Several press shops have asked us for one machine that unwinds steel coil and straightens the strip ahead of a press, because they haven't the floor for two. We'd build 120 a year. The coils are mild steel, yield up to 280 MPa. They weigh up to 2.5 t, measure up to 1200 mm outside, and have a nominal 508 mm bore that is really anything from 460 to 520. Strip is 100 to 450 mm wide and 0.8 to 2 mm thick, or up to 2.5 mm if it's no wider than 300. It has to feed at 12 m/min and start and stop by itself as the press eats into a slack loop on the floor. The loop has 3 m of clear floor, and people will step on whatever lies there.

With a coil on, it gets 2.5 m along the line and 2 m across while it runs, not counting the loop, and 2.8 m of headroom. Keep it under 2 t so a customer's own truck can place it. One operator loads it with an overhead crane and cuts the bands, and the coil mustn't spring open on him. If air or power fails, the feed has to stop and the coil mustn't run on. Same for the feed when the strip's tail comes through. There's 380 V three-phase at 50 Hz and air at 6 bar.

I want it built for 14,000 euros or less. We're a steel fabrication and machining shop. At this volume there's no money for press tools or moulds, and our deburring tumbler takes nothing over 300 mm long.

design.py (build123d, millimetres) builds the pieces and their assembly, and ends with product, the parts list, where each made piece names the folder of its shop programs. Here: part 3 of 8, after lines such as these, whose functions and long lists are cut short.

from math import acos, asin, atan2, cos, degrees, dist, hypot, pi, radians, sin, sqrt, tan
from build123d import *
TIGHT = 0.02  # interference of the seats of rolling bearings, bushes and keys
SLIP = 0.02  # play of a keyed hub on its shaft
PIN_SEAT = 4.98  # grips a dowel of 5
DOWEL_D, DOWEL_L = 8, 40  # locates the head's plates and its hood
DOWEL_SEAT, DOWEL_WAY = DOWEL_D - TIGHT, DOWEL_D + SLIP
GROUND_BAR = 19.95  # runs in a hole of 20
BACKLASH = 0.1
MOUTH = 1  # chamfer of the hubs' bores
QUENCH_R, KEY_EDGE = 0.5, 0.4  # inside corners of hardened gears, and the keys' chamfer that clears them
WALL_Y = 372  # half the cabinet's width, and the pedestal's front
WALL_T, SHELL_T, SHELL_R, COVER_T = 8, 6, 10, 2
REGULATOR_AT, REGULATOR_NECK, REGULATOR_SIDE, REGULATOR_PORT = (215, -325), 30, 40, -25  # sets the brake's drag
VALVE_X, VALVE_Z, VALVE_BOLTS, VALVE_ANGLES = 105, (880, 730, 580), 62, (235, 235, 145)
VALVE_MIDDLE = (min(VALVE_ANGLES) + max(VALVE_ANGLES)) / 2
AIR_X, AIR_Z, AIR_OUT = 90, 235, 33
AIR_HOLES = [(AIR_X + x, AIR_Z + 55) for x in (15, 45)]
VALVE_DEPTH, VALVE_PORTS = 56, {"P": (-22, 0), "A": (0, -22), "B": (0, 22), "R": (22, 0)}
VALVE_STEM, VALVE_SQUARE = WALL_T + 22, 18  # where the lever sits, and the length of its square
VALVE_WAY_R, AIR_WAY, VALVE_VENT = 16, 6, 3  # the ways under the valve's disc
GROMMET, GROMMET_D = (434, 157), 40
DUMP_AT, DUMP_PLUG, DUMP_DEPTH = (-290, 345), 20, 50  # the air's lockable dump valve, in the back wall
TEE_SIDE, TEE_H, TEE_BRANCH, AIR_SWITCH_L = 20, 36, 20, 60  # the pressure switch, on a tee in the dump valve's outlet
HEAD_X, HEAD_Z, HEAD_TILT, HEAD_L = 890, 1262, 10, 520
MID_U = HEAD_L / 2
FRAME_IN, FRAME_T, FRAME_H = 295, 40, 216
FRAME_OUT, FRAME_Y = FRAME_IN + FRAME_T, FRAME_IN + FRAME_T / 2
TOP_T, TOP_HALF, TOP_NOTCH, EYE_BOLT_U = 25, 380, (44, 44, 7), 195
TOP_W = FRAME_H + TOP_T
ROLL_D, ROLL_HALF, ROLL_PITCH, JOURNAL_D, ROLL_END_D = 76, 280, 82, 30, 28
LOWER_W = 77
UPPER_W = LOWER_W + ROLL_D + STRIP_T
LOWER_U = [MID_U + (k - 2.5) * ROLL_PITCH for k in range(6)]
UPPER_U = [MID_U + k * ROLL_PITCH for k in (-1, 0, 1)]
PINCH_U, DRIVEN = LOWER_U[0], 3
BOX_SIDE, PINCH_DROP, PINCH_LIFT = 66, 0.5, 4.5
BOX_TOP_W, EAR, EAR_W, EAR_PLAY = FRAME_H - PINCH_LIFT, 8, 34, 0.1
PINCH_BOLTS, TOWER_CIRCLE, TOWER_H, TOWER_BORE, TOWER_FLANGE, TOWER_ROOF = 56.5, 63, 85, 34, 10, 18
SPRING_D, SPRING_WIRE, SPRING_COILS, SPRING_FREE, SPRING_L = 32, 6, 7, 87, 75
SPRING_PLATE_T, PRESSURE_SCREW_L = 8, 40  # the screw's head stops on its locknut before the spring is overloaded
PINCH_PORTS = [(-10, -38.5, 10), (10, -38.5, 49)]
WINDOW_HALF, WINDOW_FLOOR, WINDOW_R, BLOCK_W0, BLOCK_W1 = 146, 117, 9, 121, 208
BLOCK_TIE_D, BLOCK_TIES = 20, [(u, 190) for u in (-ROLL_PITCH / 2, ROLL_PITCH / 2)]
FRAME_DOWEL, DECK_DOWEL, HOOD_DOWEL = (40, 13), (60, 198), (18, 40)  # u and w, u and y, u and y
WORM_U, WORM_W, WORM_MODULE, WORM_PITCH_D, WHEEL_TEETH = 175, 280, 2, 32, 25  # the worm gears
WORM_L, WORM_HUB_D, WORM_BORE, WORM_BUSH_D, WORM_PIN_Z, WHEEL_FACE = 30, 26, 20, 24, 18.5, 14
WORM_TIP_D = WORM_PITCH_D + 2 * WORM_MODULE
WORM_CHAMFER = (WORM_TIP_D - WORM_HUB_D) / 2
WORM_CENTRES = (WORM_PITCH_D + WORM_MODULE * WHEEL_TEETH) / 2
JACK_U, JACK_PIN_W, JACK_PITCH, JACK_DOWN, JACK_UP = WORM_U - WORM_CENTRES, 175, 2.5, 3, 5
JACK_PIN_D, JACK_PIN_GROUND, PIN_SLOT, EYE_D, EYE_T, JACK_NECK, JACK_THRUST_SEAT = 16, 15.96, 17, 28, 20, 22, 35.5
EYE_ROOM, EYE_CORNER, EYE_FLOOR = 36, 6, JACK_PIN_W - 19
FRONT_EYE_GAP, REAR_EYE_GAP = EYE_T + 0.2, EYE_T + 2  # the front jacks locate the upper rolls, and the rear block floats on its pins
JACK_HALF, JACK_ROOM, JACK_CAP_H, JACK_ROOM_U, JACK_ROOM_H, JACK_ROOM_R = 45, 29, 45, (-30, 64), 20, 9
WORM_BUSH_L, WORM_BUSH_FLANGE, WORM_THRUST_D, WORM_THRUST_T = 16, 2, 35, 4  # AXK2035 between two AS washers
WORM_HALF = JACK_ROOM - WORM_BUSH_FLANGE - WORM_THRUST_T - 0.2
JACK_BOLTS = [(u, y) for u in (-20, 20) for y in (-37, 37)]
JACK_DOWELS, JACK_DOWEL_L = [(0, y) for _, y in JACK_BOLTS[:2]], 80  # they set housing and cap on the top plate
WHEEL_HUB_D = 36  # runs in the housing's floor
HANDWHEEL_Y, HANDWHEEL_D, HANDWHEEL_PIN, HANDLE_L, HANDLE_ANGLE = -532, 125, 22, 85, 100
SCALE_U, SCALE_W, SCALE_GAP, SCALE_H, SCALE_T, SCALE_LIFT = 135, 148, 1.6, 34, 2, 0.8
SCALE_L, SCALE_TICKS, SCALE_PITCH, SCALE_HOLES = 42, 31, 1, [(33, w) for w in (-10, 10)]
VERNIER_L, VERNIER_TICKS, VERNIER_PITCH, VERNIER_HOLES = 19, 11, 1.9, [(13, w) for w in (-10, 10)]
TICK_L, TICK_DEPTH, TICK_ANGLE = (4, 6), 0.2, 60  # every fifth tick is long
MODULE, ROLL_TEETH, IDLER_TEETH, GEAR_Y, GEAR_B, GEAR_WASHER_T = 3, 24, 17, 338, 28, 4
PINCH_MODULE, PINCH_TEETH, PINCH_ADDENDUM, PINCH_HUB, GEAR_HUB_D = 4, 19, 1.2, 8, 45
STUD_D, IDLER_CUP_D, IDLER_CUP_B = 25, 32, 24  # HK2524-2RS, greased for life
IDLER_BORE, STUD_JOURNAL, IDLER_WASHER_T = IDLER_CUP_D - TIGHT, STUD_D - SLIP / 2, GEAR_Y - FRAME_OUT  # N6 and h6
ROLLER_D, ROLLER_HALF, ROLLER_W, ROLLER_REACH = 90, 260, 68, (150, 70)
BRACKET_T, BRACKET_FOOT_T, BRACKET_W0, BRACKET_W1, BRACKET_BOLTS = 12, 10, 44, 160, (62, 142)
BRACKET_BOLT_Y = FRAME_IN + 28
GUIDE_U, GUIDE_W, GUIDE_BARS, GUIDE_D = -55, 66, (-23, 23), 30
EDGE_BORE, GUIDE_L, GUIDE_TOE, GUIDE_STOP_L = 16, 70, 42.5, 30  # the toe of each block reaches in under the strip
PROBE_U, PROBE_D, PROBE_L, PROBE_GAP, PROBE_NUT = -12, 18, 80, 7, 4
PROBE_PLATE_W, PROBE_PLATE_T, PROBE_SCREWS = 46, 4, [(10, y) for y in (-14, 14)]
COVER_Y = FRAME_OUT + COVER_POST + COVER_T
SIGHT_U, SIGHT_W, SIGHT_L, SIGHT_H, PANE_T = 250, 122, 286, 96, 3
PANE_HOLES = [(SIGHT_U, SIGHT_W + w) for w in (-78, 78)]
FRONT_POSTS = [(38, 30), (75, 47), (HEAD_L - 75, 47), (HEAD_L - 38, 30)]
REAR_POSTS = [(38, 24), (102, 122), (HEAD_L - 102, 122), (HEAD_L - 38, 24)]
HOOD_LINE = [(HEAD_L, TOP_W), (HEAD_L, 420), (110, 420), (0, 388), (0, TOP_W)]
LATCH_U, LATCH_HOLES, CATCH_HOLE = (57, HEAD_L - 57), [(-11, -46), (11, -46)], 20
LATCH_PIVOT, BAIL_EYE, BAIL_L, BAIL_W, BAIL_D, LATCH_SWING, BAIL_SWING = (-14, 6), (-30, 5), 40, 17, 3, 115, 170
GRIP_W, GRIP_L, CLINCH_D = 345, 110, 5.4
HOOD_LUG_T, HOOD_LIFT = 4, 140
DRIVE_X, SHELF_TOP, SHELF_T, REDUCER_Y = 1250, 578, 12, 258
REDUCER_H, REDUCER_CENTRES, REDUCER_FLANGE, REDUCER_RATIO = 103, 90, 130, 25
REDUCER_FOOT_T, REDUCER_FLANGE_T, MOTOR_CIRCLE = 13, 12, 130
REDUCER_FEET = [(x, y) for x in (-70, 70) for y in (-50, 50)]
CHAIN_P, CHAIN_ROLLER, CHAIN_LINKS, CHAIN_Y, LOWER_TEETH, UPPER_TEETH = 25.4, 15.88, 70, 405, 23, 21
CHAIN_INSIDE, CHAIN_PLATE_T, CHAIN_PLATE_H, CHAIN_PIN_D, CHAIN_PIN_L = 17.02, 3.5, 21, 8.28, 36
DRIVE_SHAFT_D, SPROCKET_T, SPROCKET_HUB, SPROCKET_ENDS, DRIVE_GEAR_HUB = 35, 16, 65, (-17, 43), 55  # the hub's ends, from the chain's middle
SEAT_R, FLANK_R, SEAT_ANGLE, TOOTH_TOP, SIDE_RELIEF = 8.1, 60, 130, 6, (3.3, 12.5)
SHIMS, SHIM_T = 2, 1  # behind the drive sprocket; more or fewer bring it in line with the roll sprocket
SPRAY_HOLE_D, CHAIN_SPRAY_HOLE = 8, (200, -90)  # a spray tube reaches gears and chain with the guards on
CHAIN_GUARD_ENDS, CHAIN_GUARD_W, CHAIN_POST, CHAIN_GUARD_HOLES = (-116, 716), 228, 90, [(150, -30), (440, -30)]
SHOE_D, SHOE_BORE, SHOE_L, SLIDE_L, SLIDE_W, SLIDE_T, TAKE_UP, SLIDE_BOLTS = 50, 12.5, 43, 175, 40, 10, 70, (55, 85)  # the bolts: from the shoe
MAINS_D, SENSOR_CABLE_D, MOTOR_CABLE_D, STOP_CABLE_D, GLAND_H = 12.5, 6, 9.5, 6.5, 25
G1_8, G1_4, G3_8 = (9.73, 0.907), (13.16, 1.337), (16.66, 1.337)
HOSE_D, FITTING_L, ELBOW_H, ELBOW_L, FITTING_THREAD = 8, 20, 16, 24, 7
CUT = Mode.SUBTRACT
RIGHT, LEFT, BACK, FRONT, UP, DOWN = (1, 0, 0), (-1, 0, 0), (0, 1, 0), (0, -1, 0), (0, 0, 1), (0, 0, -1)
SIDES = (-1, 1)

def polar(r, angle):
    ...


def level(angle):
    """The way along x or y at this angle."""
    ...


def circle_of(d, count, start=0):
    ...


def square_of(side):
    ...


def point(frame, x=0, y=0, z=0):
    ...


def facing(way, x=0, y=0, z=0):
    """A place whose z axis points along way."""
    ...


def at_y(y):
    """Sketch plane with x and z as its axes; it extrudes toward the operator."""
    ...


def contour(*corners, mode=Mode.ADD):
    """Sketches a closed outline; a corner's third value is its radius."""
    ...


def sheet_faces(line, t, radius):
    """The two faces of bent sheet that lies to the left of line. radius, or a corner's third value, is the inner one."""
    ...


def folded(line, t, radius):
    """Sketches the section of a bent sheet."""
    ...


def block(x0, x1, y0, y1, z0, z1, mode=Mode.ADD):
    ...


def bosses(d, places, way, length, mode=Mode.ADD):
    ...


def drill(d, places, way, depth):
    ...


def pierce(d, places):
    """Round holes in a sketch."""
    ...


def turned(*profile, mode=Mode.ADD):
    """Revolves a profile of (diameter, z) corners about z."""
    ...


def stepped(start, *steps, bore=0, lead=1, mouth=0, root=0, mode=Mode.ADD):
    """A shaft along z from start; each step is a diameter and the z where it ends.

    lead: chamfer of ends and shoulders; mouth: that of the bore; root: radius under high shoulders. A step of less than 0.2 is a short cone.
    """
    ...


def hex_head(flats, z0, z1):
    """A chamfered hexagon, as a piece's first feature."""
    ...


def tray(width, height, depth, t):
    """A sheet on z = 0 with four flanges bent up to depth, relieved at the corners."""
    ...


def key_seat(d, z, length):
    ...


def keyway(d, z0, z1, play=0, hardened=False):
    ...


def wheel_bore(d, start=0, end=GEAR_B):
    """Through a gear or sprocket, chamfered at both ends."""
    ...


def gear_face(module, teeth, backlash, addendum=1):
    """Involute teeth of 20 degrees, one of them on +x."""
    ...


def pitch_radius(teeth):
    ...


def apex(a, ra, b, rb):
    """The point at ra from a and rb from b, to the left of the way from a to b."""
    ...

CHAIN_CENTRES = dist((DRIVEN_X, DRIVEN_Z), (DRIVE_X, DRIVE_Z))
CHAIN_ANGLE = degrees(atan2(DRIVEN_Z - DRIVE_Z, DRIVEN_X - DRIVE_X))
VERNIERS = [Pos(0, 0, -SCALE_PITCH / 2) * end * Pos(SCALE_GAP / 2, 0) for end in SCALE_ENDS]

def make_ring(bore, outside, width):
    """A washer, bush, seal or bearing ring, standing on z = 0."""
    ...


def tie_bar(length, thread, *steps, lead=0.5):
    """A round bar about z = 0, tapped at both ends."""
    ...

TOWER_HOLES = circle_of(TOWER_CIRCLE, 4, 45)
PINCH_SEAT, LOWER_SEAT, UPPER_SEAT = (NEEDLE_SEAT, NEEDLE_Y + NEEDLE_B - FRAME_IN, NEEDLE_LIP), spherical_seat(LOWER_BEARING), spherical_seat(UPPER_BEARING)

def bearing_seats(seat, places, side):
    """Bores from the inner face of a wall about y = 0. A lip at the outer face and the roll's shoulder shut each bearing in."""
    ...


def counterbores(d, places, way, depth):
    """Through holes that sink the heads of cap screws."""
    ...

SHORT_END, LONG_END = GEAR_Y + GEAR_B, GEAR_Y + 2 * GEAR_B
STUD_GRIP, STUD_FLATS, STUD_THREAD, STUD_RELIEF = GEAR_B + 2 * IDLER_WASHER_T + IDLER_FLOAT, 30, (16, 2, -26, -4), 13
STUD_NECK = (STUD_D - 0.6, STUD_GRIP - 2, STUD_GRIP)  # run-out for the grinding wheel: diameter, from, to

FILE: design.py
def make_idler_stud():
    """The needles run on its journal, which is case-hardened and ground."""
    (d, _, tip, end), (neck, start, head) = STUD_THREAD, STUD_NECK
    with BuildPart() as stud:
        hex_head(STUD_FLATS, STUD_GRIP, STUD_GRIP + 7)
        turned((0, tip), (STUD_RELIEF, tip), (d, tip + 1.5), (d, end), (STUD_RELIEF, end), (STUD_RELIEF, 0), (STUD_D - 0.6, 0),
               (STUD_JOURNAL, 0.8), (STUD_JOURNAL, start), (neck, start), (neck, head), (0, head))
    return stud.part


def make_flush_nipple():
    """DIN 3405 A, M6."""
    with BuildPart() as nipple:
        hex_head(7, 0, 3)
        bosses(6, [(0, 0, 0)], DOWN, 5.5)
        turned((0, -5.5), (2, -5.5), (2, 1.5), (5.5, 3), (0, 3), mode=CUT)
    return nipple.part


def make_pinch_gear():
    """Its long teeth stay in mesh on strip from 0.5 to 3.2 thick."""
    with BuildPart() as gear:
        extrude(Pos(0, 0, PINCH_HUB) * gear_face(PINCH_MODULE, PINCH_TEETH, 0, PINCH_ADDENDUM), GEAR_B - PINCH_HUB, dir=UP)
        stepped(0, (GEAR_HUB_D, PINCH_HUB), (PINCH_MODULE * (PINCH_TEETH - 3), GEAR_B), lead=0, root=2 * QUENCH_R)
        wheel_bore(ROLL_END_D)
        keyway(ROLL_END_D, 0, GEAR_B, hardened=True)
    return gear.part


def make_gear_spacer():
    with BuildPart() as spacer:
        stepped(0, (GEAR_HUB_D, GEAR_B), bore=ROLL_END_D, lead=0.5, mouth=MOUTH)
        keyway(ROLL_END_D, 0, GEAR_B)
    return spacer.part


def make_gear_washer():
    return make_ring(10.5, 44, GEAR_WASHER_T)


def make_pinch_box():
    """Slides in the frame's window; the ears on its inner side (-y) take the roll's end thrust."""
    half, top = BOX_SIDE / 2 - 0.05, BOX_TOP_W - UPPER_W
    with BuildPart() as box:
        with BuildSketch(Plane.XZ):
            contour((-half, -BOX_SIDE / 2, WINDOW_R + 1), (half, -BOX_SIDE / 2, WINDOW_R + 1), (half, top), (-half, top))
        extrude(amount=FRAME_T / 2, both=True)
        block(-half, half, -FRAME_T / 2 - EAR, 0, EAR_W, top)
        block(-half - EAR, half + EAR, -FRAME_T / 2 - EAR, -FRAME_T / 2 - EAR_PLAY, EAR_W, top)
        bearing_seats(PINCH_SEAT, [(0, 0)], 1)
        drill(12, [(0, 0, top)], DOWN, 22)
    return box.part


def make_pinch_cylinder():
    """ISO 21287, 63 bore, 10 stroke, with a through rod."""
    with BuildPart() as barrel:
        with BuildSketch():
            RectangleRounded(77, 77, 9)
            pierce(6.6, square_of(PINCH_BOLTS))
        extrude(amount=59)
        drill(63, [(0, 0, 17)], UP, 26)
        drill(16.1, [(0, 0, 0)], UP, 59)
        drill(G1_8[0], PINCH_PORTS, BACK, 8.5)
        drill(AIR_WAY, PINCH_PORTS, BACK, 20)
        for (x, _, z), way in zip(PINCH_PORTS, (UP, DOWN)):
            drill(5, [(x, -22, z)], way, 8)
    return barrel.part


def make_pinch_piston():
    """A spanner on the flats above the cylinder screws the rod into its box."""
    shoulder = BOX_TOP_W - TOP_W
    with BuildPart() as piston:
        stepped(shoulder - 16, (12, shoulder), (16, 20), (62.9, 36), (16, 70), lead=0)
        for s in SIDES:
            block(6.5 * s, 8 * s, -8, 8, 63, 70, CUT)
    return piston.part


def make_pinch_spring():
    return make_ring(SPRING_D - 2 * SPRING_WIRE, SPRING_D, SPRING_L)


def make_spring_plate():
    with BuildPart() as plate:
        stepped(-8, (19, 0), (33, SPRING_PLATE_T), lead=0.5)
    return plate.part


def make_spring_tower():
    with BuildPart() as tower:
        stepped(0, (78, TOWER_FLANGE), (48, TOWER_H), bore=16)
        drill(TOWER_BORE, [(0, 0, 0)], UP, TOWER_H - TOWER_ROOF)
        drill(6.6, [(x, y, 0) for x, y in TOWER_HOLES], UP, TOWER_FLANGE)
    return tower.part


# ==== Levelling head: upper roll blocks and their worm jacks


def roll_block(side, eye_gap):
    """Hangs on two jack screws; the exit pin has a slot, so that the block can tilt."""
    pin, outer, inward = MID_U - JACK_U, side * FRAME_T / 2, (0, -side, 0)
    end = [(WINDOW_HALF - 3, BLOCK_W0, 8), (WINDOW_HALF - 0.3, JACK_PIN_W, 200), (WINDOW_HALF - 2, BLOCK_W1)]
    with BuildPart() as bar:
        with BuildSketch(Plane.XZ):
            contour(*end, *[(-c[0], *c[1:]) for c in end[::-1]])
            pierce(JACK_PIN_D, [(-pin, JACK_PIN_W)])
            with Locations((pin, JACK_PIN_W)):
                SlotOverall(PIN_SLOT, JACK_PIN_D, mode=CUT)
        extrude(amount=FRAME_T / 2, both=True)
        with BuildSketch(Plane.XY.offset(EYE_FLOOR)), Locations(*[(s * WINDOW_HALF, 0) for s in SIDES]):
            RectangleRounded(2 * EYE_ROOM, eye_gap, EYE_CORNER)
        extrude(amount=BLOCK_W1 - EYE_FLOOR, mode=CUT)
        bearing_seats(UPPER_SEAT, [(u - MID_U, UPPER_W) for u in UPPER_U], side)
        counterbores(10, [(u, outer, w) for u, w in BLOCK_TIES], inward, FRAME_T)
    return bar.part


def make_front_roll_block():
    with BuildPart() as bar:
        add(roll_block(-1, FRONT_EYE_GAP))
        drill(4, [point(Pos(-MID_U, FRAME_Y) * plate, *hole) for plate in VERNIERS for hole in VERNIER_HOLES], BACK, 6.5)
    return bar.part


def make_rear_roll_block():
    return roll_block(1, REAR_EYE_GAP)


def ticks(count, pitch):
    """Each one's place and length."""
    return [((k - count // 2) * pitch, TICK_L[k % 5 == 0]) for k in range(count)]


def graduated_plate(length, holes, marks):
    """It is read along its edge x = 0. Its slots let it be set to zero with the rolls on a flat bar."""
    half = TICK_DEPTH * tan(radians(TICK_ANGLE / 2))
    with BuildPart() as plate:
        with BuildSketch():
            contour((0, -SCALE_H / 2), (length, -SCALE_H / 2, 3), (length, SCALE_H / 2, 3), (0, SCALE_H / 2))
            with Locations(*holes):
                SlotOverall(5.5, 4.5, rotation=90, mode=CUT)
        extrude(amount=SCALE_T)
        for y, reach in marks:
            with BuildSketch(Plane.YZ):
                contour((y, SCALE_T - TICK_DEPTH), (y + half, SCALE_T), (y - half, SCALE_T))
            extrude(amount=reach, mode=CUT)
    return plate.part


def make_depth_scale():
    return graduated_plate(SCALE_L, SCALE_HOLES, ticks(SCALE_TICKS, SCALE_PITCH))


def make_depth_vernier():
    return graduated_plate(VERNIER_L, VERNIER_HOLES, ticks(VERNIER_TICKS, VERNIER_PITCH))


def make_block_tie():
    return tie_bar(2 * FRAME_IN, 10, (BLOCK_TIE_D, FRAME_IN), lead=0)


JACK_NUT_W = WORM_W + JACK_CAP_H + JACK_DOWN
JACK_THREAD, EYE_TOP = (20, JACK_PITCH, TOP_W - JACK_UP - JACK_PIN_W, JACK_NUT_W + 28 - JACK_PIN_W), BLOCK_W1 + 1 - JACK_PIN_W


def make_jack_screw():
    """M20; its head stops under the top plate, which guides its neck."""
    d, _, start, end = JACK_THREAD
    with BuildPart() as screw:
        stepped(-17, (EYE_D, FRAME_H - JACK_UP - JACK_PIN_W), (JACK_NECK - 0.1, start - 5), (d, end))
        for s in SIDES:
            block(-EYE_D, EYE_D, s * EYE_T / 2, s * EYE_D, -17, EYE_TOP, CUT)
        drill(JACK_PIN_D, [(0, -EYE_T / 2, 0)], BACK, EYE_T)
        drill(6, [(-EYE_D / 2, 0, 0)], RIGHT, EYE_D / 2)
    return screw.part


def make_jack_pin():
    """Hardened and ground. It pushes through block and eye by hand, and a set screw in the eye keeps it there."""
    with BuildPart() as pin:
        stepped(-FRAME_T / 2, (JACK_PIN_GROUND, FRAME_T / 2))
    return pin.part


def make_worm_wheel(teeth=True):
    """Also the nut of its jack screw. Right-hand helix, as the worm's lead; without teeth, the turned blank."""
    twist, start = degrees(2 * WHEEL_FACE / WORM_PITCH_D / WHEEL_TEETH), (0, 0, -WHEEL_FACE / 2)
    with BuildPart() as wheel:
        if teeth:
            section = Pos(start) * Rot(0, 0, -twist / 2) * gear_face(WORM_MODULE, WHEEL_TEETH, 2 * BACKLASH)
            add(Solid.extrude_linear_with_rotation(section, start, (0, 0, WHEEL_FACE), twist))
        else:
            bosses(WORM_MODULE * (WHEEL_TEETH + 2), [start], UP, WHEEL_FACE)
        stepped(TOP_W - WORM_W + 0.1, (WHEEL_HUB_D - 0.05, JACK_ROOM_H), lead=0.5)
        drill(JACK_THREAD[0], [(0, 0, JACK_ROOM_H)], DOWN, 60)
    return wheel.part


def make_worm(thread=True):
    """Module 2, one start, right-hand, chamfered to below the root at both ends; without its thread, the turned blank."""
    lead, tip, root = pi * WORM_MODULE, WORM_TIP_D / 2, WORM_PITCH_D / 2 - 1.25 * WORM_MODULE
    flank = [(r, lead / 4 + (r - WORM_PITCH_D / 2) * tan(radians(20))) for r in (root, tip + 0.5)]
    with BuildSketch(Plane.XZ) as gap:
        contour(*flank, *[(r, -z) for r, z in flank[::-1]])
    groove = sweep(gap.sketch, Edge.make_helix(lead, lead, WORM_PITCH_D / 2), is_frenet=True)
    with BuildPart() as worm:
        with BuildSketch(Plane.YZ):
            end = [(0, WORM_HALF), (WORM_HUB_D / 2, WORM_HALF), (WORM_HUB_D / 2, WORM_L / 2), (tip, WORM_L / 2 - WORM_CHAMFER)]
            contour(*end, *[(r, -z) for r, z in end[::-1]])
        revolve(axis=Axis.Z)
        for k in range(-3, 3) if thread else ():
            add(Pos(0, 0, k * lead) * groove, mode=CUT)
        drill(WORM_BORE, [(0, 0, -JACK_ROOM)], UP, 2 * JACK_ROOM)
        drill(5, [(-WORM_HUB_D / 2, 0, WORM_PIN_Z)], RIGHT, WORM_HUB_D)
    return worm.part


def make_worm_shaft_bush():
    """Nipped between housing and cap; its flange takes the worm's thrust."""
    with BuildPart() as bush:
        stepped(-WORM_BUSH_FLANGE, (WORM_BUSH_D + 4, 0), (WORM_BUSH_D + TIGHT, WORM_BUSH_L - WORM_BUSH_FLANGE), bore=WORM_BORE, lead=0)
    return bush.part


def make_worm_shaft():
    with BuildPart() as shaft:
        stepped(HANDWHEEL_Y, (GROUND_BAR, FRAME_Y + JACK_HALF + 2), lead=0.3)
        drill(PIN_SEAT, [(-10, 0, s * FRAME_Y + WORM_PIN_Z) for s in SIDES], RIGHT, 20)
        with Locations(Rot(0, 0, -HANDLE_ANGLE)):
            drill(PIN_SEAT, [(-10, 0, HANDWHEEL_Y + HANDWHEEL_PIN)], RIGHT, 20)
    return shaft.part


def make_handwheel():
    """Its handle is on +x and points along +z."""
    rim = HANDWHEEL_D / 2 - 7
    with BuildPart() as wheel:
        stepped(-32, (34, 2))
        with Locations((0, 0, -4)), PolarLocations(35, 3, 60):
            Box(42, 10, 6)
        with BuildSketch(Plane.YZ), Locations((rim, -4)):
            RectangleRounded(14, 14, 6)
        revolve(axis=Axis.Z)
        with BuildSketch(Plane.XZ.shift_origin((rim, 0, 0))):
            contour((0, -4), (4, -4), (4, 8), (6, 8), (9, HANDLE_L, 7), (0, HANDLE_L))
        revolve(axis=Axis((rim, 0, 0), UP))
        drill(20, [(0, 0, 2)], DOWN, 34)
        drill(5, [(-17, 0, -HANDWHEEL_PIN)], RIGHT, 34)
    return wheel.part


def jack_half(z0, z1):
    """Housing and cap part on the worm's axis, z = 0; the screw is at the origin."""
    with BuildPart() as half:
        with BuildSketch(Plane.XY.offset(z0)):
            contour((-38, -JACK_HALF, 4), (68, -JACK_HALF, 4), (68, JACK_HALF, 4), (-38, JACK_HALF, 4))
            pierce(9, JACK_BOLTS)
            pierce(DOWEL_WAY, JACK_DOWELS)
        extrude(amount=z1 - z0)
        with BuildSketch():
            with Locations((sum(JACK_ROOM_U) / 2, 0)):
                RectangleRounded(JACK_ROOM_U[1] - JACK_ROOM_U[0], 2 * JACK_ROOM, JACK_ROOM_R)
        extrude(amount=JACK_ROOM_H, both=True, mode=CUT)
        drill(WORM_BUSH_D, [(WORM_CENTRES, -JACK_HALF, 0)], BACK, 2 * JACK_HALF)
    return half.part


def make_jack_housing():
    """It carries both the wheel's hub and the worm's bushes, and so fixes their centres."""
    with BuildPart() as housing:
        add(jack_half(TOP_W - WORM_W, 0))
        drill(WHEEL_HUB_D, [(0, 0, 0)], DOWN, WORM_W - TOP_W)
    return housing.part


def make_jack_cap():
    with BuildPart() as cap:
        add(jack_half(0, JACK_CAP_H))
        drill(JACK_THRUST_SEAT, [(0, 0, 0)], UP, 30)  # thrust bearing 51104
        drill(21, [(0, 0, 0)], UP, JACK_CAP_H)
        drill(8, [(WORM_CENTRES, 0, 0)], UP, JACK_CAP_H)
    return cap.part


# ==== Levelling head: guide rollers and edge guides

ROLLER_BEARING_B = 19  # 6306


def roller_bracket(reach, bars=()):
    root = -BRACKET_FOOT_T
    with BuildPart() as plate:
        with BuildSketch():
            contour((root, BRACKET_W0), (root, BRACKET_W1), (-reach - 22, ROLLER_W + 16, 12), (-reach - 22, BRACKET_W0, 12))
            pierce(13, [(-reach, ROLLER_W)])
            if bars:
                pierce(9, [(GUIDE_U + u, GUIDE_W) for u in bars])
        extrude(amount=BRACKET_T / 2, both=True)
    return plate.part


def make_entry_bracket():
    return roller_bracket(ROLLER_REACH[0], GUIDE_BARS)


def make_exit_bracket():
    return roller_bracket(ROLLER_REACH[1])


def make_bracket_foot():
    middle = (BRACKET_W0 + BRACKET_W1) / 2
    with BuildPart() as foot:
        with BuildSketch():
            Rectangle(FRAME_T, BRACKET_W1 - BRACKET_W0)
            pierce(9, [(BRACKET_BOLT_Y - FRAME_Y, w - middle) for w in BRACKET_BOLTS])
        extrude(amount=BRACKET_FOOT_T)
    return foot.part


def make_guide_roller():
    seat = ROLLER_HALF - ROLLER_BEARING_B
    with BuildPart() as tube:
        stepped(-ROLLER_HALF, (ROLLER_D, ROLLER_HALF), bore=66)
        drill(72 - TIGHT, [(0, 0, -ROLLER_HALF), (0, 0, seat)], UP, ROLLER_BEARING_B)
    return tube.part


def make_roller_axle():
    seat = ROLLER_HALF - ROLLER_BEARING_B
    return tie_bar(2 * FRAME_IN, 12, (29.9, -ROLLER_HALF - 1), (30.01, -seat), (37, seat), (30.01, ROLLER_HALF + 1), (29.9, FRAME_IN))


def make_guide_bar():
    with BuildPart() as bar:
        add(tie_bar(2 * FRAME_IN, 8, (GROUND_BAR, FRAME_IN), lead=0.3))
        drill(PIN_SEAT, [(-10, 0, 0)], RIGHT, 20)
    return bar.part


def make_guide_block():
    """Long enough not to cock when it is pushed by its roller; its toe is toward -y."""
    with BuildPart() as slider:
        with BuildSketch(at_y(GUIDE_L - GUIDE_TOE)):
            RectangleRounded(80, 40, 4)
            pierce(20, [(u, 0) for u in GUIDE_BARS])
        extrude(amount=GUIDE_L)
        drill(10, [(0, 0, 20)], DOWN, 40)
        drill(8, [(GUIDE_BARS[0], 0, 20)], DOWN, 20)
    return slider.part


GUIDE_PIN_GRIP, GUIDE_PIN_FLATS, GUIDE_PIN_THREAD, GUIDE_PIN_RELIEF = 60.4, 22, (10, 1.5, -20, -3), 7.7


def make_guide_pin():
    (d, _, tip, end), neck, grip = GUIDE_PIN_THREAD, GUIDE_PIN_RELIEF, GUIDE_PIN_GRIP
    with BuildPart() as pin:
        hex_head(GUIDE_PIN_FLATS, grip, grip + 8)
        turned((0, tip), (d - 2, tip), (d, tip + 1), (d, end), (neck, end), (neck, 0), (EDGE_BORE - 0.8, 0), (EDGE_BORE - 0.05, 0.8), (EDGE_BORE - 0.05, grip), (0, grip))
    return pin.part


def make_edge_roller():
    with BuildPart() as roller:
        stepped(0, (GUIDE_D, GUIDE_PIN_GRIP - 0.4), bore=EDGE_BORE)
    return roller.part


def make_strip_switch_plate():
    with BuildPart() as plate:
        with BuildSketch():
            with Locations((PROBE_U + 7, 0)):
                RectangleRounded(PROBE_PLATE_W, PROBE_PLATE_W, 5)
            pierce(PROBE_D + 0.5, [(PROBE_U, 0)])
            pierce(6.6, PROBE_SCREWS)
        extrude(amount=PROBE_PLATE_T)
    return plate.part


def make_strip_switch():
    """Inductive, with an M18x1 barrel; its face is z = 0."""
    with BuildPart() as switch:
        stepped(-PROBE_L, (PROBE_D, -2), (PROBE_D - 1.5, 0), lead=0.5)
    return switch.part

# ==== Levelling head: covers. On the front cover and the gear guard y is w and z points into the head


def head_cover(posts, side):
    """side: -1 toward the operator. x runs with the strip on the rear guard, against it on the front cover."""
    depth = COVER_Y - FRAME_OUT - 0.5

    def spots(places):
        return [(side * (u - MID_U), w - TOP_W / 2, 0) for u, w in places]

    with BuildPart() as cover:
        tray(HEAD_L, TOP_W, depth, COVER_T)
        block(-MID_U, MID_U, FRAME_H - 0.5 - TOP_W / 2, TOP_W, COVER_Y - TOP_HALF - 3, depth, CUT)  # round the top plate
        drill(9, spots(posts), UP, COVER_T)
        drill(CLINCH_D, spots([(u + du, TOP_W + dw) for u in LATCH_U for du, dw in LATCH_HOLES]), UP, COVER_T)
        if side < 0:
            drill(9, spots(PANE_HOLES), UP, COVER_T)
            block(MID_U - PINCH_U - 22, MID_U - PINCH_U + 22, -TOP_W, 0, COVER_Y - WALL_Y, depth, CUT)  # pinch hoses
            with BuildSketch(), Locations(*spots([(SIGHT_U, SIGHT_W)])):
                RectangleRounded(SIGHT_L, SIGHT_H, 2)
            extrude(amount=COVER_T, mode=CUT)
        else:
            with BuildSketch(), Locations(*spots([(LOWER_U[DRIVEN], LOWER_W)])):  # sprocket and chain pass, under the chain guard
                SlotCenterPoint(polar(-LOWER_W, CHAIN_ANGLE + HEAD_TILT), (0, 0), CHAIN_GUARD_W - 20)
            extrude(amount=COVER_T, mode=CUT)
            block(-54, 176, -TOP_W, 6 - TOP_W / 2, -1, depth, CUT)
            block(-200, 200, -TOP_W, 6 - TOP_W / 2, COVER_Y - WALL_Y - 1, depth, CUT)  # clear of the idlers
            drill(SPRAY_HOLE_D, [(-MID_U, LOWER_W - TOP_W / 2, COVER_Y - y - GEAR_B / 2) for y in (GEAR_Y, SHORT_END)], RIGHT, HEAD_L)
    return cover.part


def make_front_cover():
    return head_cover(FRONT_POSTS, -1)


def make_gear_guard():
    return head_cover(REAR_POSTS, 1)


def make_window_pane():
    with BuildPart() as pane:
        with BuildSketch():
            RectangleRounded(SIGHT_L + 24, 190, 6)
            pierce(9, [(0, w - SIGHT_W) for _, w in PANE_HOLES])
        extrude(amount=PANE_T)
    return pane.part


def make_hood():
    with BuildPart() as hood:
        with BuildSketch(Plane.XZ):
            folded(HOOD_LINE, COVER_T, COVER_T)
        extrude(amount=COVER_Y - COVER_T, both=True)
    return hood.part


def hood_side(slots=()):
    with BuildPart() as side:
        with BuildSketch():
            contour(*sheet_faces(HOOD_LINE, COVER_T, COVER_T)[0])
            pierce(CLINCH_D, [(u, TOP_W + CATCH_HOLE) for u in LATCH_U])
            pierce(6.6, [(MID_U + s * GRIP_L / 2, GRIP_W) for s in SIDES])
            for u in slots:
                with Locations((u, TOP_W)):
                    SlotOverall(144, 36, rotation=90, mode=CUT)
        extrude(amount=COVER_T)
    return side.part


def make_hood_front():
    return hood_side((WORM_U, HEAD_L - WORM_U))


def make_hood_rear():
    return hood_side()


def make_hood_lug():
    """Drops over a dowel of the top plate"""
    u, y = HOOD_DOWEL
    with BuildPart() as lug:
        with BuildSketch():
            contour((COVER_T, y - 20), (u + 12, y - 12, 8), (u + 12, y + 12, 8), (COVER_T, y + 20))
            pierce(DOWEL_D + 0.3, [HOOD_DOWEL])
        extrude(amount=HOOD_LUG_T)
    return lug.part


def make_hood_handle():
    with BuildPart() as handle:
        with BuildLine(Plane.XZ):
            FilletPolyline((-GRIP_L / 2, 0), (-GRIP_L / 2, 36), (GRIP_L / 2, 36), (GRIP_L / 2, 0), radius=22)
        with BuildSketch(), Locations((-GRIP_L / 2, 0)):
            Circle(6)
        sweep()
        drill(6, [(s * GRIP_L / 2, 0, 0) for s in SIDES], UP, 13)
    return handle.part


def make_toggle_latch():
    """The base, with the lever's rivet; the hood's edge is at y = 0."""
    y, z = LATCH_PIVOT
    with BuildPart() as base:
        with BuildSketch():
            with Locations((0, LATCH_HOLES[0][1])):
                RectangleRounded(34, 18, 5)
            pierce(4.5, LATCH_HOLES)
        extrude(amount=2)
        block(-4.7, 4.7, LATCH_HOLES[0][1], y + 3.6, 0, 2)
        with BuildSketch(Plane.YZ.offset(-4.7), Plane.YZ.offset(2.7)):
            contour((y - 3.6, 0), (y + 3.6, 0), (y + 3.6, z + 3.6, 3.6), (y - 3.6, z + 3.6, 3.6))
        extrude(amount=2)
        with Locations(facing(RIGHT, 0, y, z)):
            Cylinder(BAIL_D / 2, 13)
    return base.part


def make_latch_lever():
    """A channel. Shut, it lies on the base, and the bail's eyes stand 1 past centre."""
    y, z = LATCH_PIVOT
    with BuildPart() as lever:
        with BuildSketch(Plane.YZ):
            contour((-56, 2), (y + 4, 2, 4), (y + 4, z + 5.2, 4), (-40, z + 5.2, 30), (-64, z + 1), (-64, z - 0.2))
            pierce(BAIL_D + 0.1, [LATCH_PIVOT, BAIL_EYE])
        extrude(amount=6, both=True)
        with BuildSketch(Plane.YZ):
            contour((-64, 0), (y + 5, 0), (y + 5, z + 6), (y, z + 6), (y, z + 4), (-40, z + 4, 29), (-64, z - 0.2))
        extrude(amount=4.8, both=True, mode=CUT)
    return lever.part


def make_latch_bail():
    """A loop of wire, about the bar that runs through the lever."""
    with BuildPart() as bail:
        with BuildSketch(mode=Mode.PRIVATE) as loop, Locations((0, BAIL_L / 2)):
            RectangleRounded(BAIL_W, BAIL_L, 2.4)
        with BuildSketch(Plane.YZ):
            Circle(BAIL_D / 2)
        sweep(path=loop.wire())
    return bail.part


def make_latch_catch():
    """Its slot lets it be set so that the bail springs tight; drawn unsprung"""
    seat = BAIL_EYE[0] + BAIL_L - BAIL_D / 2 - 2.2
    with BuildPart() as catch:
        with BuildSketch(Plane.YZ):
            folded([(seat + 6.5, 2 * BAIL_EYE[1]), (seat, 2 * BAIL_EYE[1]), (seat, 0), (CATCH_HOLE + 6, 0)], 2, 3)
        extrude(amount=5, both=True)
        with BuildSketch(), Locations((0, CATCH_HOLE)):
            SlotOverall(7.5, 4.5, rotation=90)
        extrude(amount=2, mode=CUT)
    return catch.part


# ==== Drive. Worm box: z is the output's axis, y up, the motor toward -x

MOTOR_HOLES = circle_of(MOTOR_CIRCLE, 4, 45)


def make_worm_box():
    with BuildPart() as box:
        with BuildSketch():
            contour((-103, -REDUCER_H), (103, -REDUCER_H), (103, 135, 20), (-103, 135, 20))
        extrude(amount=37, both=True)
        for x, z in square_of(2):
            block(45 * x, 103 * x, -REDUCER_H, -55, 27 * z, 37 * z, CUT)
        block(-103, 103, -REDUCER_H, REDUCER_FOOT_T - REDUCER_H, -65, 65)
        stepped(-70, (110, -67), (150, 67), (110, 70), lead=0)
        bosses(84, [(103, REDUCER_CENTRES, 0)], LEFT, 103 + REDUCER_FLANGE)
        bosses(160, [(-REDUCER_FLANGE, REDUCER_CENTRES, 0)], RIGHT, REDUCER_FLANGE_T)
        drill(110, [(-REDUCER_FLANGE, REDUCER_CENTRES, 0)], RIGHT, 4)  # IEC 100 B14 input
        drill(9, [(-REDUCER_FLANGE, REDUCER_CENTRES + y, z) for y, z in MOTOR_HOLES], RIGHT, REDUCER_FLANGE_T)
        drill(42, [(-REDUCER_FLANGE, REDUCER_CENTRES, 0)], RIGHT, 10)
        drill(45.1, [(9.9 - REDUCER_FLANGE, REDUCER_CENTRES, 0)], RIGHT, 210.2)
        stepped(-70, (50.1, -22.1), (152, 22.1), (50.1, 70), lead=0, mode=CUT)
        drill(13, [(x, -REDUCER_H, z) for x, z in REDUCER_FEET], BACK, REDUCER_FOOT_T)
    return box.part


def make_worm_box_input():
    with BuildPart() as worm:
        stepped(5, (41.9, 10), (45, 80), (34, 200), (45, 220), lead=0)
        drill(28, [(0, 0, 0)], UP, 63)
        keyway(28, 0, 63)
    return worm.part


def make_worm_box_output():
    with BuildPart() as wheel:
        stepped(-70.5, (50, -22), (145, 22), (50, 70.5), bore=35, lead=0)
        keyway(35, -71, 71)
    return wheel.part


MOTOR_GLAND = facing(LEFT, -52, 117, -90)


def make_motor():
    """IEC 100L B14; the flange's seat is z = 0 and the terminal box is on +y."""
    with BuildPart() as motor:
        turned((0, 3.5), (110, 3.5), (110, 0), (160, 0), (160, -20), (172, -30), (172, -225), (196, -225), (196, -315, 20), (0, -315))
        with Locations((0, 0, -130)), PolarLocations(90, 24, 7.5):
            Box(16, 3, 190)
        block(-52, 52, 70, 148, -145, -40)
        add(make_cable_gland(20, MOTOR_CABLE_D).moved(MOTOR_GLAND))
        drill(8, [(x, y, 0) for x, y in MOTOR_HOLES], DOWN, 16)
        stepped(-200.1, (90.2, -49.9), (30.1, 4), lead=0, mode=CUT)
    return motor.part


def make_motor_shaft():
    with BuildPart() as shaft:
        stepped(-200, (90, -50), (30, 0), (28, 60), lead=0)
        block(10, 17, -4, 4, 6, 56)
    return shaft.part


DRIVE_HUB, DRIVE_NOSE = (CHAIN_Y - REDUCER_Y - z for z in SPROCKET_ENDS[::-1])  # this sprocket's hub points inward
DRIVE_SHOULDER, DRIVE_TIP = (z - SHIMS * SHIM_T for z in (DRIVE_HUB, DRIVE_NOSE))
DRIVE_KEYS = ((0, 100), ((DRIVE_SHOULDER + DRIVE_TIP) / 2, 56))


def make_drive_shaft():
    end = DRIVE_TIP - 0.5
    with BuildPart() as shaft:
        stepped(-70, (DRIVE_SHAFT_D - SLIP, 70.5), (45, DRIVE_SHOULDER), (DRIVE_SHAFT_D - SLIP, end))
        for seat in DRIVE_KEYS:
            key_seat(DRIVE_SHAFT_D, *seat)
        drill(10, [(0, 0, -70), (0, 0, end - 26)], UP, 26)
    return shaft.part


def tooth_gap(teeth):
    """ISO 606, about a roller on +x."""
    r, spoke = pitch_radius(teeth), Vector(polar(1, 180 - (SEAT_ANGLE - 90 / teeth) / 2))
    root = Vector(r - (CHAIN_ROLLER + BACKLASH) / 2, 0)
    foot = root + (SEAT_R, 0) + spoke * SEAT_R
    centre = foot + spoke * FLANK_R
    top = apex(centre, FLANK_R, Vector(), r + TOOTH_TOP + 1)
    flank = [foot, centre + ((foot + top) / 2 - centre).normalized() * FLANK_R, top]
    other, outside = [Vector(p.X, -p.Y) for p in flank], (r + CHAIN_P, 0)
    return Face(Wire([Edge.make_three_point_arc(other[0], root, foot), Edge.make_three_point_arc(*flank), Edge.make_line(top, outside),
                      Edge.make_line(outside, other[-1]), Edge.make_three_point_arc(*other[::-1])]))


def sprocket_blank(teeth):
    """As turned, with the relief on both sides of its rim."""
    (start, end), (width, height), half = SPROCKET_ENDS, SIDE_RELIEF, SPROCKET_T / 2
    rim = round(2 * (pitch_radius(teeth) + TOOTH_TOP))
    side = [(SPROCKET_HUB, -half, 2 * QUENCH_R), (rim - 2 * height, -half), (rim, width - half)]
    with BuildPart() as blank:
        turned((0, start), (SPROCKET_HUB, start), *side, *[(d, -z, *radius) for d, z, *radius in side[::-1]], (SPROCKET_HUB, end), (0, end))
        wheel_bore(DRIVE_SHAFT_D, start, end)
    return blank.part


def sprocket(teeth):
    """For 16B chain, with a roller's seat on +x."""
    with BuildPart() as wheel:
        add(sprocket_blank(teeth))
        with BuildSketch(), PolarLocations(0, teeth):
            add(tooth_gap(teeth))
        extrude(amount=SPROCKET_T, both=True, mode=CUT)
        keyway(DRIVE_SHAFT_D, *SPROCKET_ENDS, hardened=True)
    return wheel.part


def make_drive_sprocket():
    return sprocket(LOWER_TEETH)


def make_roll_sprocket():
    return sprocket(UPPER_TEETH)


def chain_path():
    """The rollers, round the drive sprocket at the origin and the roll sprocket on +x; how the drive sprocket stands; and the shoe's centre."""
    upper_links, lower_links = UPPER_TEETH // 2 + 1, LOWER_TEETH // 2 + 1
    free, big = CHAIN_LINKS - upper_links - lower_links, pitch_radius(LOWER_TEETH)
    slack = free // 2
    upper = [Vector(CHAIN_CENTRES, 0) + polar(pitch_radius(UPPER_TEETH), (k - upper_links // 2) * 360 / UPPER_TEETH) for k in range(upper_links + 1)]
    taut = apex(upper[0], (free - slack) * CHAIN_P, Vector(), big)
    stands = degrees(atan2(taut.Y, taut.X))
    lower = [Vector(polar(big, stands - k * 360 / LOWER_TEETH)) for k in range(lower_links, -1, -1)]
    kink = apex(upper[-1], slack // 2 * CHAIN_P, lower[0], (slack - slack // 2) * CHAIN_P)
    corners = [*upper, kink, *lower]
    rollers = [a + (b - a).normalized() * k * CHAIN_P for a, b in zip(corners, corners[1:] + corners[:1]) for k in range(round((b - a).length / CHAIN_P))]
    up, down = ((end - kink).normalized() for end in (upper[-1], lower[0]))
    shoe = kink + (up + down).normalized() * (SHOE_D + CHAIN_PLATE_H) / (up - down).length
    return [(p.X, p.Y) for p in rollers], stands, (shoe.X, shoe.Y)


CHAIN_ROLLERS, DRIVE_TURN, SHOE_AT = chain_path()
SLIDE_HOLES = [(SHOE_AT[0], SHOE_AT[1] + y) for y in SLIDE_BOLTS]


def make_chain():
    """16B-1."""
    rollers = CHAIN_ROLLERS
    links = [Pos((Vector(a) + b) / 2) * Rot(0, 0, degrees(atan2(b[1] - a[1], b[0] - a[0]))) for a, b in zip(rollers, rollers[1:] + rollers[:1])]
    with BuildPart() as chain:
        for start, z in enumerate((CHAIN_INSIDE / 2, CHAIN_INSIDE / 2 + CHAIN_PLATE_T + 0.1)):
            with BuildSketch(Plane.XY.offset(z), Plane.XY.offset(-z - CHAIN_PLATE_T)), Locations(*links[start::2]):
                SlotCenterToCenter(CHAIN_P, CHAIN_PLATE_H)
            extrude(amount=CHAIN_PLATE_T)
        with Locations(*rollers):
            Cylinder(CHAIN_ROLLER / 2, CHAIN_INSIDE)
            Cylinder(CHAIN_PIN_D / 2, CHAIN_PIN_L)
    return chain.part


def make_tensioner_slide():
    """It is pushed in under its two slackened bolts, with the guard on; its travel takes up 2 % of wear."""
    start, end = SLIDE_BOLTS[0] - 10, SLIDE_BOLTS[1] + TAKE_UP
    with BuildPart() as slide:
        with BuildSketch():
            with Locations((0, (SLIDE_L - SLIDE_W / 2) / 2)):
                RectangleRounded(SLIDE_W, SLIDE_L + SLIDE_W / 2, 6)
            pierce(12, [(0, 0)])
            with Locations((0, (start + end) / 2)):
                SlotCenterToCenter(end - start, 9, rotation=90, mode=CUT)
        extrude(amount=SLIDE_T)
    return slide.part


def make_tensioner_shoe():
    """It is turned to a fresh place as it wears."""
    return make_ring(SHOE_BORE, SHOE_D, SHOE_L)


CHAIN_GUARD_L, CHAIN_GUARD_MIDDLE = CHAIN_GUARD_ENDS[1] - CHAIN_GUARD_ENDS[0], sum(CHAIN_GUARD_ENDS) / 2


def make_chain_guard():
    """Its rim is cut back where it lies over the gear guard, and round the tensioner."""
    depth, half, lean = CHAIN_POST + 1, CHAIN_GUARD_W / 2, radians(CHAIN_ANGLE + HEAD_TILT)
    with BuildPart() as guard:
        tray(CHAIN_GUARD_L, CHAIN_GUARD_W, depth, COVER_T)
        with Locations((-CHAIN_GUARD_MIDDLE, 0)):
            for s in SIDES:
                deck = CHAIN_CENTRES - (LOWER_W + 3 + s * half * cos(lean)) / sin(lean)
                block(deck, CHAIN_GUARD_L, 0, s * half, depth + WALL_Y - COVER_Y, depth, CUT)
            block(SHOE_AT[0] - SLIDE_W / 2 - 2, SHOE_AT[0] + SLIDE_W / 2 + 2, 0, half, depth - SLIDE_T - 1, depth, CUT)
            drill(9, [(x, y, 0) for x, y in CHAIN_GUARD_HOLES], UP, COVER_T)
            drill(SPRAY_HOLE_D, [(*CHAIN_SPRAY_HOLE, 0)], UP, COVER_T)
    return guard.part


# ==== Air


def make_hand_valve():
    """Rotary 4/3 valve; the panel's inner face is z = 0."""
    with BuildPart() as valve:
        with BuildSketch():
            RectangleRounded(76, 76, 8)
        extrude(amount=-VALVE_DEPTH)
        stepped(0, (52, WALL_T + 8), (40, WALL_T + 20))
        drill(5, [(x, y, 0) for x, y in square_of(VALVE_BOLTS)], DOWN, 12)
        drill(G1_4[0], [(x, y, -VALVE_DEPTH) for x, y in VALVE_PORTS.values()], UP, 12.5)
        stepped(-20.1, (44.1, -9.9), (12.1, WALL_T + 20), lead=0, mode=CUT)
        drill(AIR_WAY, [(x, y, -20) for x, y in circle_of(2 * VALVE_WAY_R, len(VALVE_PORTS))], DOWN, 28.5)
        with BuildSketch(Plane.XY.offset(-20.1)):  # the room in which the rotor's stop swings
            contour((0, 0), polar(32, -45), polar(34, -10), polar(34, 30), polar(32, 65))
        extrude(amount=10.2, mode=CUT)
    return valve.part


def make_valve_rotor():
    """The disc's two channels join P to A and B to R with the lever down, P to B and A to R with it up.

    Midway P is shut, and a T-shaped groove vents A and B to R.
    """
    with BuildPart() as rotor:
        stepped(-20, (44, -10), (12, VALVE_STEM), lead=0)
        with BuildSketch(Plane.XY.offset(-20)):
            contour((0, 0), polar(29, -10), polar(29, 10))
        extrude(amount=10)
        with BuildSketch(Plane.XY.offset(-20)):
            for start in (0, 180):
                SlotArc(Edge.make_three_point_arc(*[polar(VALVE_WAY_R, start + a - max(VALVE_ANGLES)) for a in (0, 45, 90)]), AIR_WAY)
        extrude(amount=AIR_WAY, mode=CUT)
        with Locations(Pos(0, 0, -20) * Rot(0, 0, 180 - VALVE_MIDDLE)):
            block(-VALVE_VENT / 2, VALVE_VENT / 2, -VALVE_WAY_R - 2, VALVE_WAY_R + 2, 0, AIR_WAY, CUT)
            block(0, VALVE_WAY_R, -VALVE_VENT / 2, VALVE_VENT / 2, 0, AIR_WAY, CUT)
        block(-4, 4, -4, 4, VALVE_STEM, VALVE_STEM + VALVE_SQUARE)
        drill(4, [(0, 0, VALVE_STEM + VALVE_SQUARE)], DOWN, 12)
    return rotor.part


def make_valve_lever():
    with BuildPart() as lever:
        turned((0, 0), (36, 0), (33, 28, 6), (0, 28))
        with BuildSketch(Plane.YZ.offset(8)), Locations((0, 15)):
            RectangleRounded(20, 18, 5)
        with BuildSketch(Plane.YZ.offset(112)), Locations((0, 25)):
            RectangleRounded(15, 11, 4)
        loft()
        block(-4, 4, -4, 4, 0, VALVE_SQUARE, CUT)
        drill(4.5, [(0, 0, VALVE_SQUARE)], UP, 10)
        drill(9, [(0, 0, VALVE_SQUARE + 4)], UP, 10)
    return lever.part


AIR_BOWLS = (-22, 24)


def make_air_unit():
    """Filter-regulator and lubricator on their bracket, about the middle of the ports; the wall is at +y."""
    with BuildPart() as unit:
        with BuildSketch(), Locations(*[(x, 0) for x in AIR_BOWLS]):
            RectangleRounded(42, 42, 6)
        extrude(amount=20, both=True)
        block(-10, 10, -14, 14, -14, 14)
        bosses(28, [(AIR_BOWLS[0], 0, 20)], UP, 22)
        bosses(32, [(AIR_BOWLS[0], 0, 42)], UP, 34)
        bosses(16, [(AIR_BOWLS[1], 0, 20)], UP, 20)
        bosses(14, [(AIR_BOWLS[0], -21, 0)], FRONT, 12)
        bosses(44, [(AIR_BOWLS[0], -33, 0)], FRONT, 20)
        drill(38, [(AIR_BOWLS[0], -53, 0)], BACK, 3)
        block(5, 55, 15, AIR_OUT, 17, 20)
        block(5, 55, AIR_OUT - 2, AIR_OUT, 17, 64)
        drill(5.5, [(x - AIR_X, AIR_OUT, z - AIR_Z) for x, z in AIR_HOLES], FRONT, 2)
        drill(G1_4[0], [(AIR_BOWLS[0] - 21, 0, 0), (AIR_BOWLS[1] + 8.5, 0, 0)], RIGHT, 12.5)
        drill(30, [(x, 0, -20) for x in AIR_BOWLS], UP, 9)
        drill(8, [(AIR_BOWLS[0] - 21, 0, 0)], RIGHT, 88)
        drill(AIR_WAY, [(x, 0, 0) for x in AIR_BOWLS], DOWN, 12)
    return unit.part


def make_air_bowl():
    with BuildPart() as bowl:
        turned((26, 8), (30, 8), (30, 0), (33, 0), (33, -48, 12), (7, -48), (7, -60), (0, -60), (0, -45), (26, -45, 10))
    return bowl.part


def make_gauge_dial():
    with BuildPart() as dial:
        bosses(38, [(0, 0, 0)], UP, 2)
        with Locations((0, 0, 2)), PolarLocations(15, 11, -45, 297):
            Box(4, 0.8, 0.6, mode=CUT)
        block(-1, 1, -3, 13, 2, 2.6)
    return dial.part


def make_brake_regulator():
    """Panel-mounted, with a locking knob; the panel's inner face is z = 0 and the air runs along -y."""
    half = REGULATOR_SIDE / 2
    with BuildPart() as regulator:
        with BuildSketch():
            RectangleRounded(REGULATOR_SIDE, REGULATOR_SIDE, 6)
        extrude(amount=-45)
        stepped(0, (REGULATOR_NECK, 18), (24, 22), (28, 50), lead=0.5)
        with Locations((0, 0, 39)), PolarLocations(15, 10):
            Cylinder(2.5, 22, mode=CUT)
        drill(G1_4[0], [(0, -half, REGULATOR_PORT), (0, half - 12.5, REGULATOR_PORT)], BACK, 12.5)
        drill(AIR_WAY, [(0, -half, REGULATOR_PORT)], BACK, REGULATOR_SIDE)
    return regulator.part


def make_dump_valve():
    """Panel-mounted, with a soft start; the panel's inner face is z = 0, the air runs along +y and leaves at the back."""
    half = REGULATOR_SIDE / 2
    with BuildPart() as valve:
        with BuildSketch():
            RectangleRounded(REGULATOR_SIDE, REGULATOR_SIDE, 6)
        extrude(amount=-DUMP_DEPTH)
        stepped(0, (REGULATOR_NECK, 18), lead=0.5)
        drill(G1_4[0], [(0, -half, REGULATOR_PORT), (0, half - 8.5, REGULATOR_PORT)], BACK, 8.5)
        drill(AIR_WAY, [(0, -half, REGULATOR_PORT)], BACK, REGULATOR_SIDE)
        stepped(-DUMP_DEPTH, (G1_4[0], -41.5), (AIR_WAY, -38.1), (DUMP_PLUG + 0.1, -14.9), (12.1, 18), lead=0, mode=CUT)
    return valve.part


def make_dump_knob():
    """Its plug passes the air; a quarter turn shuts the supply and vents the machine."""
    with BuildPart() as knob:
        stepped(-38, (DUMP_PLUG, -15), (12, 18.1), (28, 26), lead=0)
        block(-5, 5, -13, 13, 26, 46)
        drill(7, [(-5, 0, 37)], RIGHT, 10)
        drill(AIR_WAY, [(0, -DUMP_PLUG / 2, REGULATOR_PORT)], BACK, DUMP_PLUG)
        block(6, DUMP_PLUG, -2.5, 2.5, -38, REGULATOR_PORT + 3, CUT)
        block(-3, DUMP_PLUG, -2.5, 2.5, -38, -33, CUT)
    return knob.part


def make_street_tee():
    """G1/4: male below, female above and toward +x."""
    with BuildPart() as tee:
        with BuildSketch():
            RectangleRounded(TEE_SIDE, TEE_SIDE, 3)
        extrude(amount=TEE_H)
        bosses(G1_4[0], [(0, 0, 0)], DOWN, FITTING_THREAD)
        bosses(TEE_SIDE - 2, [(0, 0, TEE_H / 2)], RIGHT, TEE_BRANCH)
        for place, way, through in (((0, 0, TEE_H), DOWN, TEE_H + FITTING_THREAD), ((TEE_BRANCH, 0, TEE_H / 2), LEFT, TEE_BRANCH)):
            drill(G1_4[0], [place], way, 8.5)
            drill(AIR_WAY + (way == DOWN), [place], way, through)
    return tee.part


def make_pressure_switch():
    """With the boot over its terminals."""
    with BuildPart() as switch:
        hex_head(27, 0, 22)
        turned((0, -FITTING_THREAD), (G1_4[0], -FITTING_THREAD), (G1_4[0], 22), (26, 22), (26, 46, 4), (10, AIR_SWITCH_L), (0, AIR_SWITCH_L))
        drill(3, [(0, 0, -FITTING_THREAD)], UP, 12)
    return switch.part


def make_push_in(port, *outlets, needle=False, pilot=None):
    """Push-in fitting for hose 8: straight, or with outlets at these angles. pilot: the angle of a check valve's pilot port."""
    with BuildPart() as fitting:
        hex_head(round(port[0] + 4), 0, 8)
        stepped(-FITTING_THREAD, (port[0], 0), (13, FITTING_L), lead=0)
        if outlets:
            block(-7.5, 7.5, -7.5, 7.5, 8, ELBOW_H + 7.5)
        if needle:
            stepped(ELBOW_H, (6, 32), (12, 40), lead=0.5)
        if pilot is not None:
            bosses(9, [(*polar(7.5, pilot + 180), ELBOW_H)], level(pilot + 180), 9)  # its bleed button
        for angle in outlets if pilot is None else (*outlets, pilot):
            bosses(14, [(*polar(7.5, angle), ELBOW_H)], level(angle), ELBOW_L - 7.5)
            drill(5.5, [(*polar(ELBOW_L, angle), ELBOW_H)], level(angle + 180), 14 if angle == pilot else ELBOW_L)
        drill(6, [(0, 0, -FITTING_THREAD)], UP, FITTING_THREAD + FITTING_L)
    return fitting.part


def make_port_cap(length):
    """G1/4 silencer or plug."""
    with BuildPart() as cap:
        hex_head(17, 0, 5)
        turned((0, -FITTING_THREAD), (G1_4[0], -FITTING_THREAD), (G1_4[0], 5), (9, length), (0, length))
    return cap.part


def make_grommet(wall):
    with BuildPart() as grommet:
        stepped(-2, (GROMMET_D + 6, 0), (GROMMET_D, wall), (GROMMET_D + 6, wall + 2), bore=GROMMET_D - 6, lead=0)
    return grommet.part
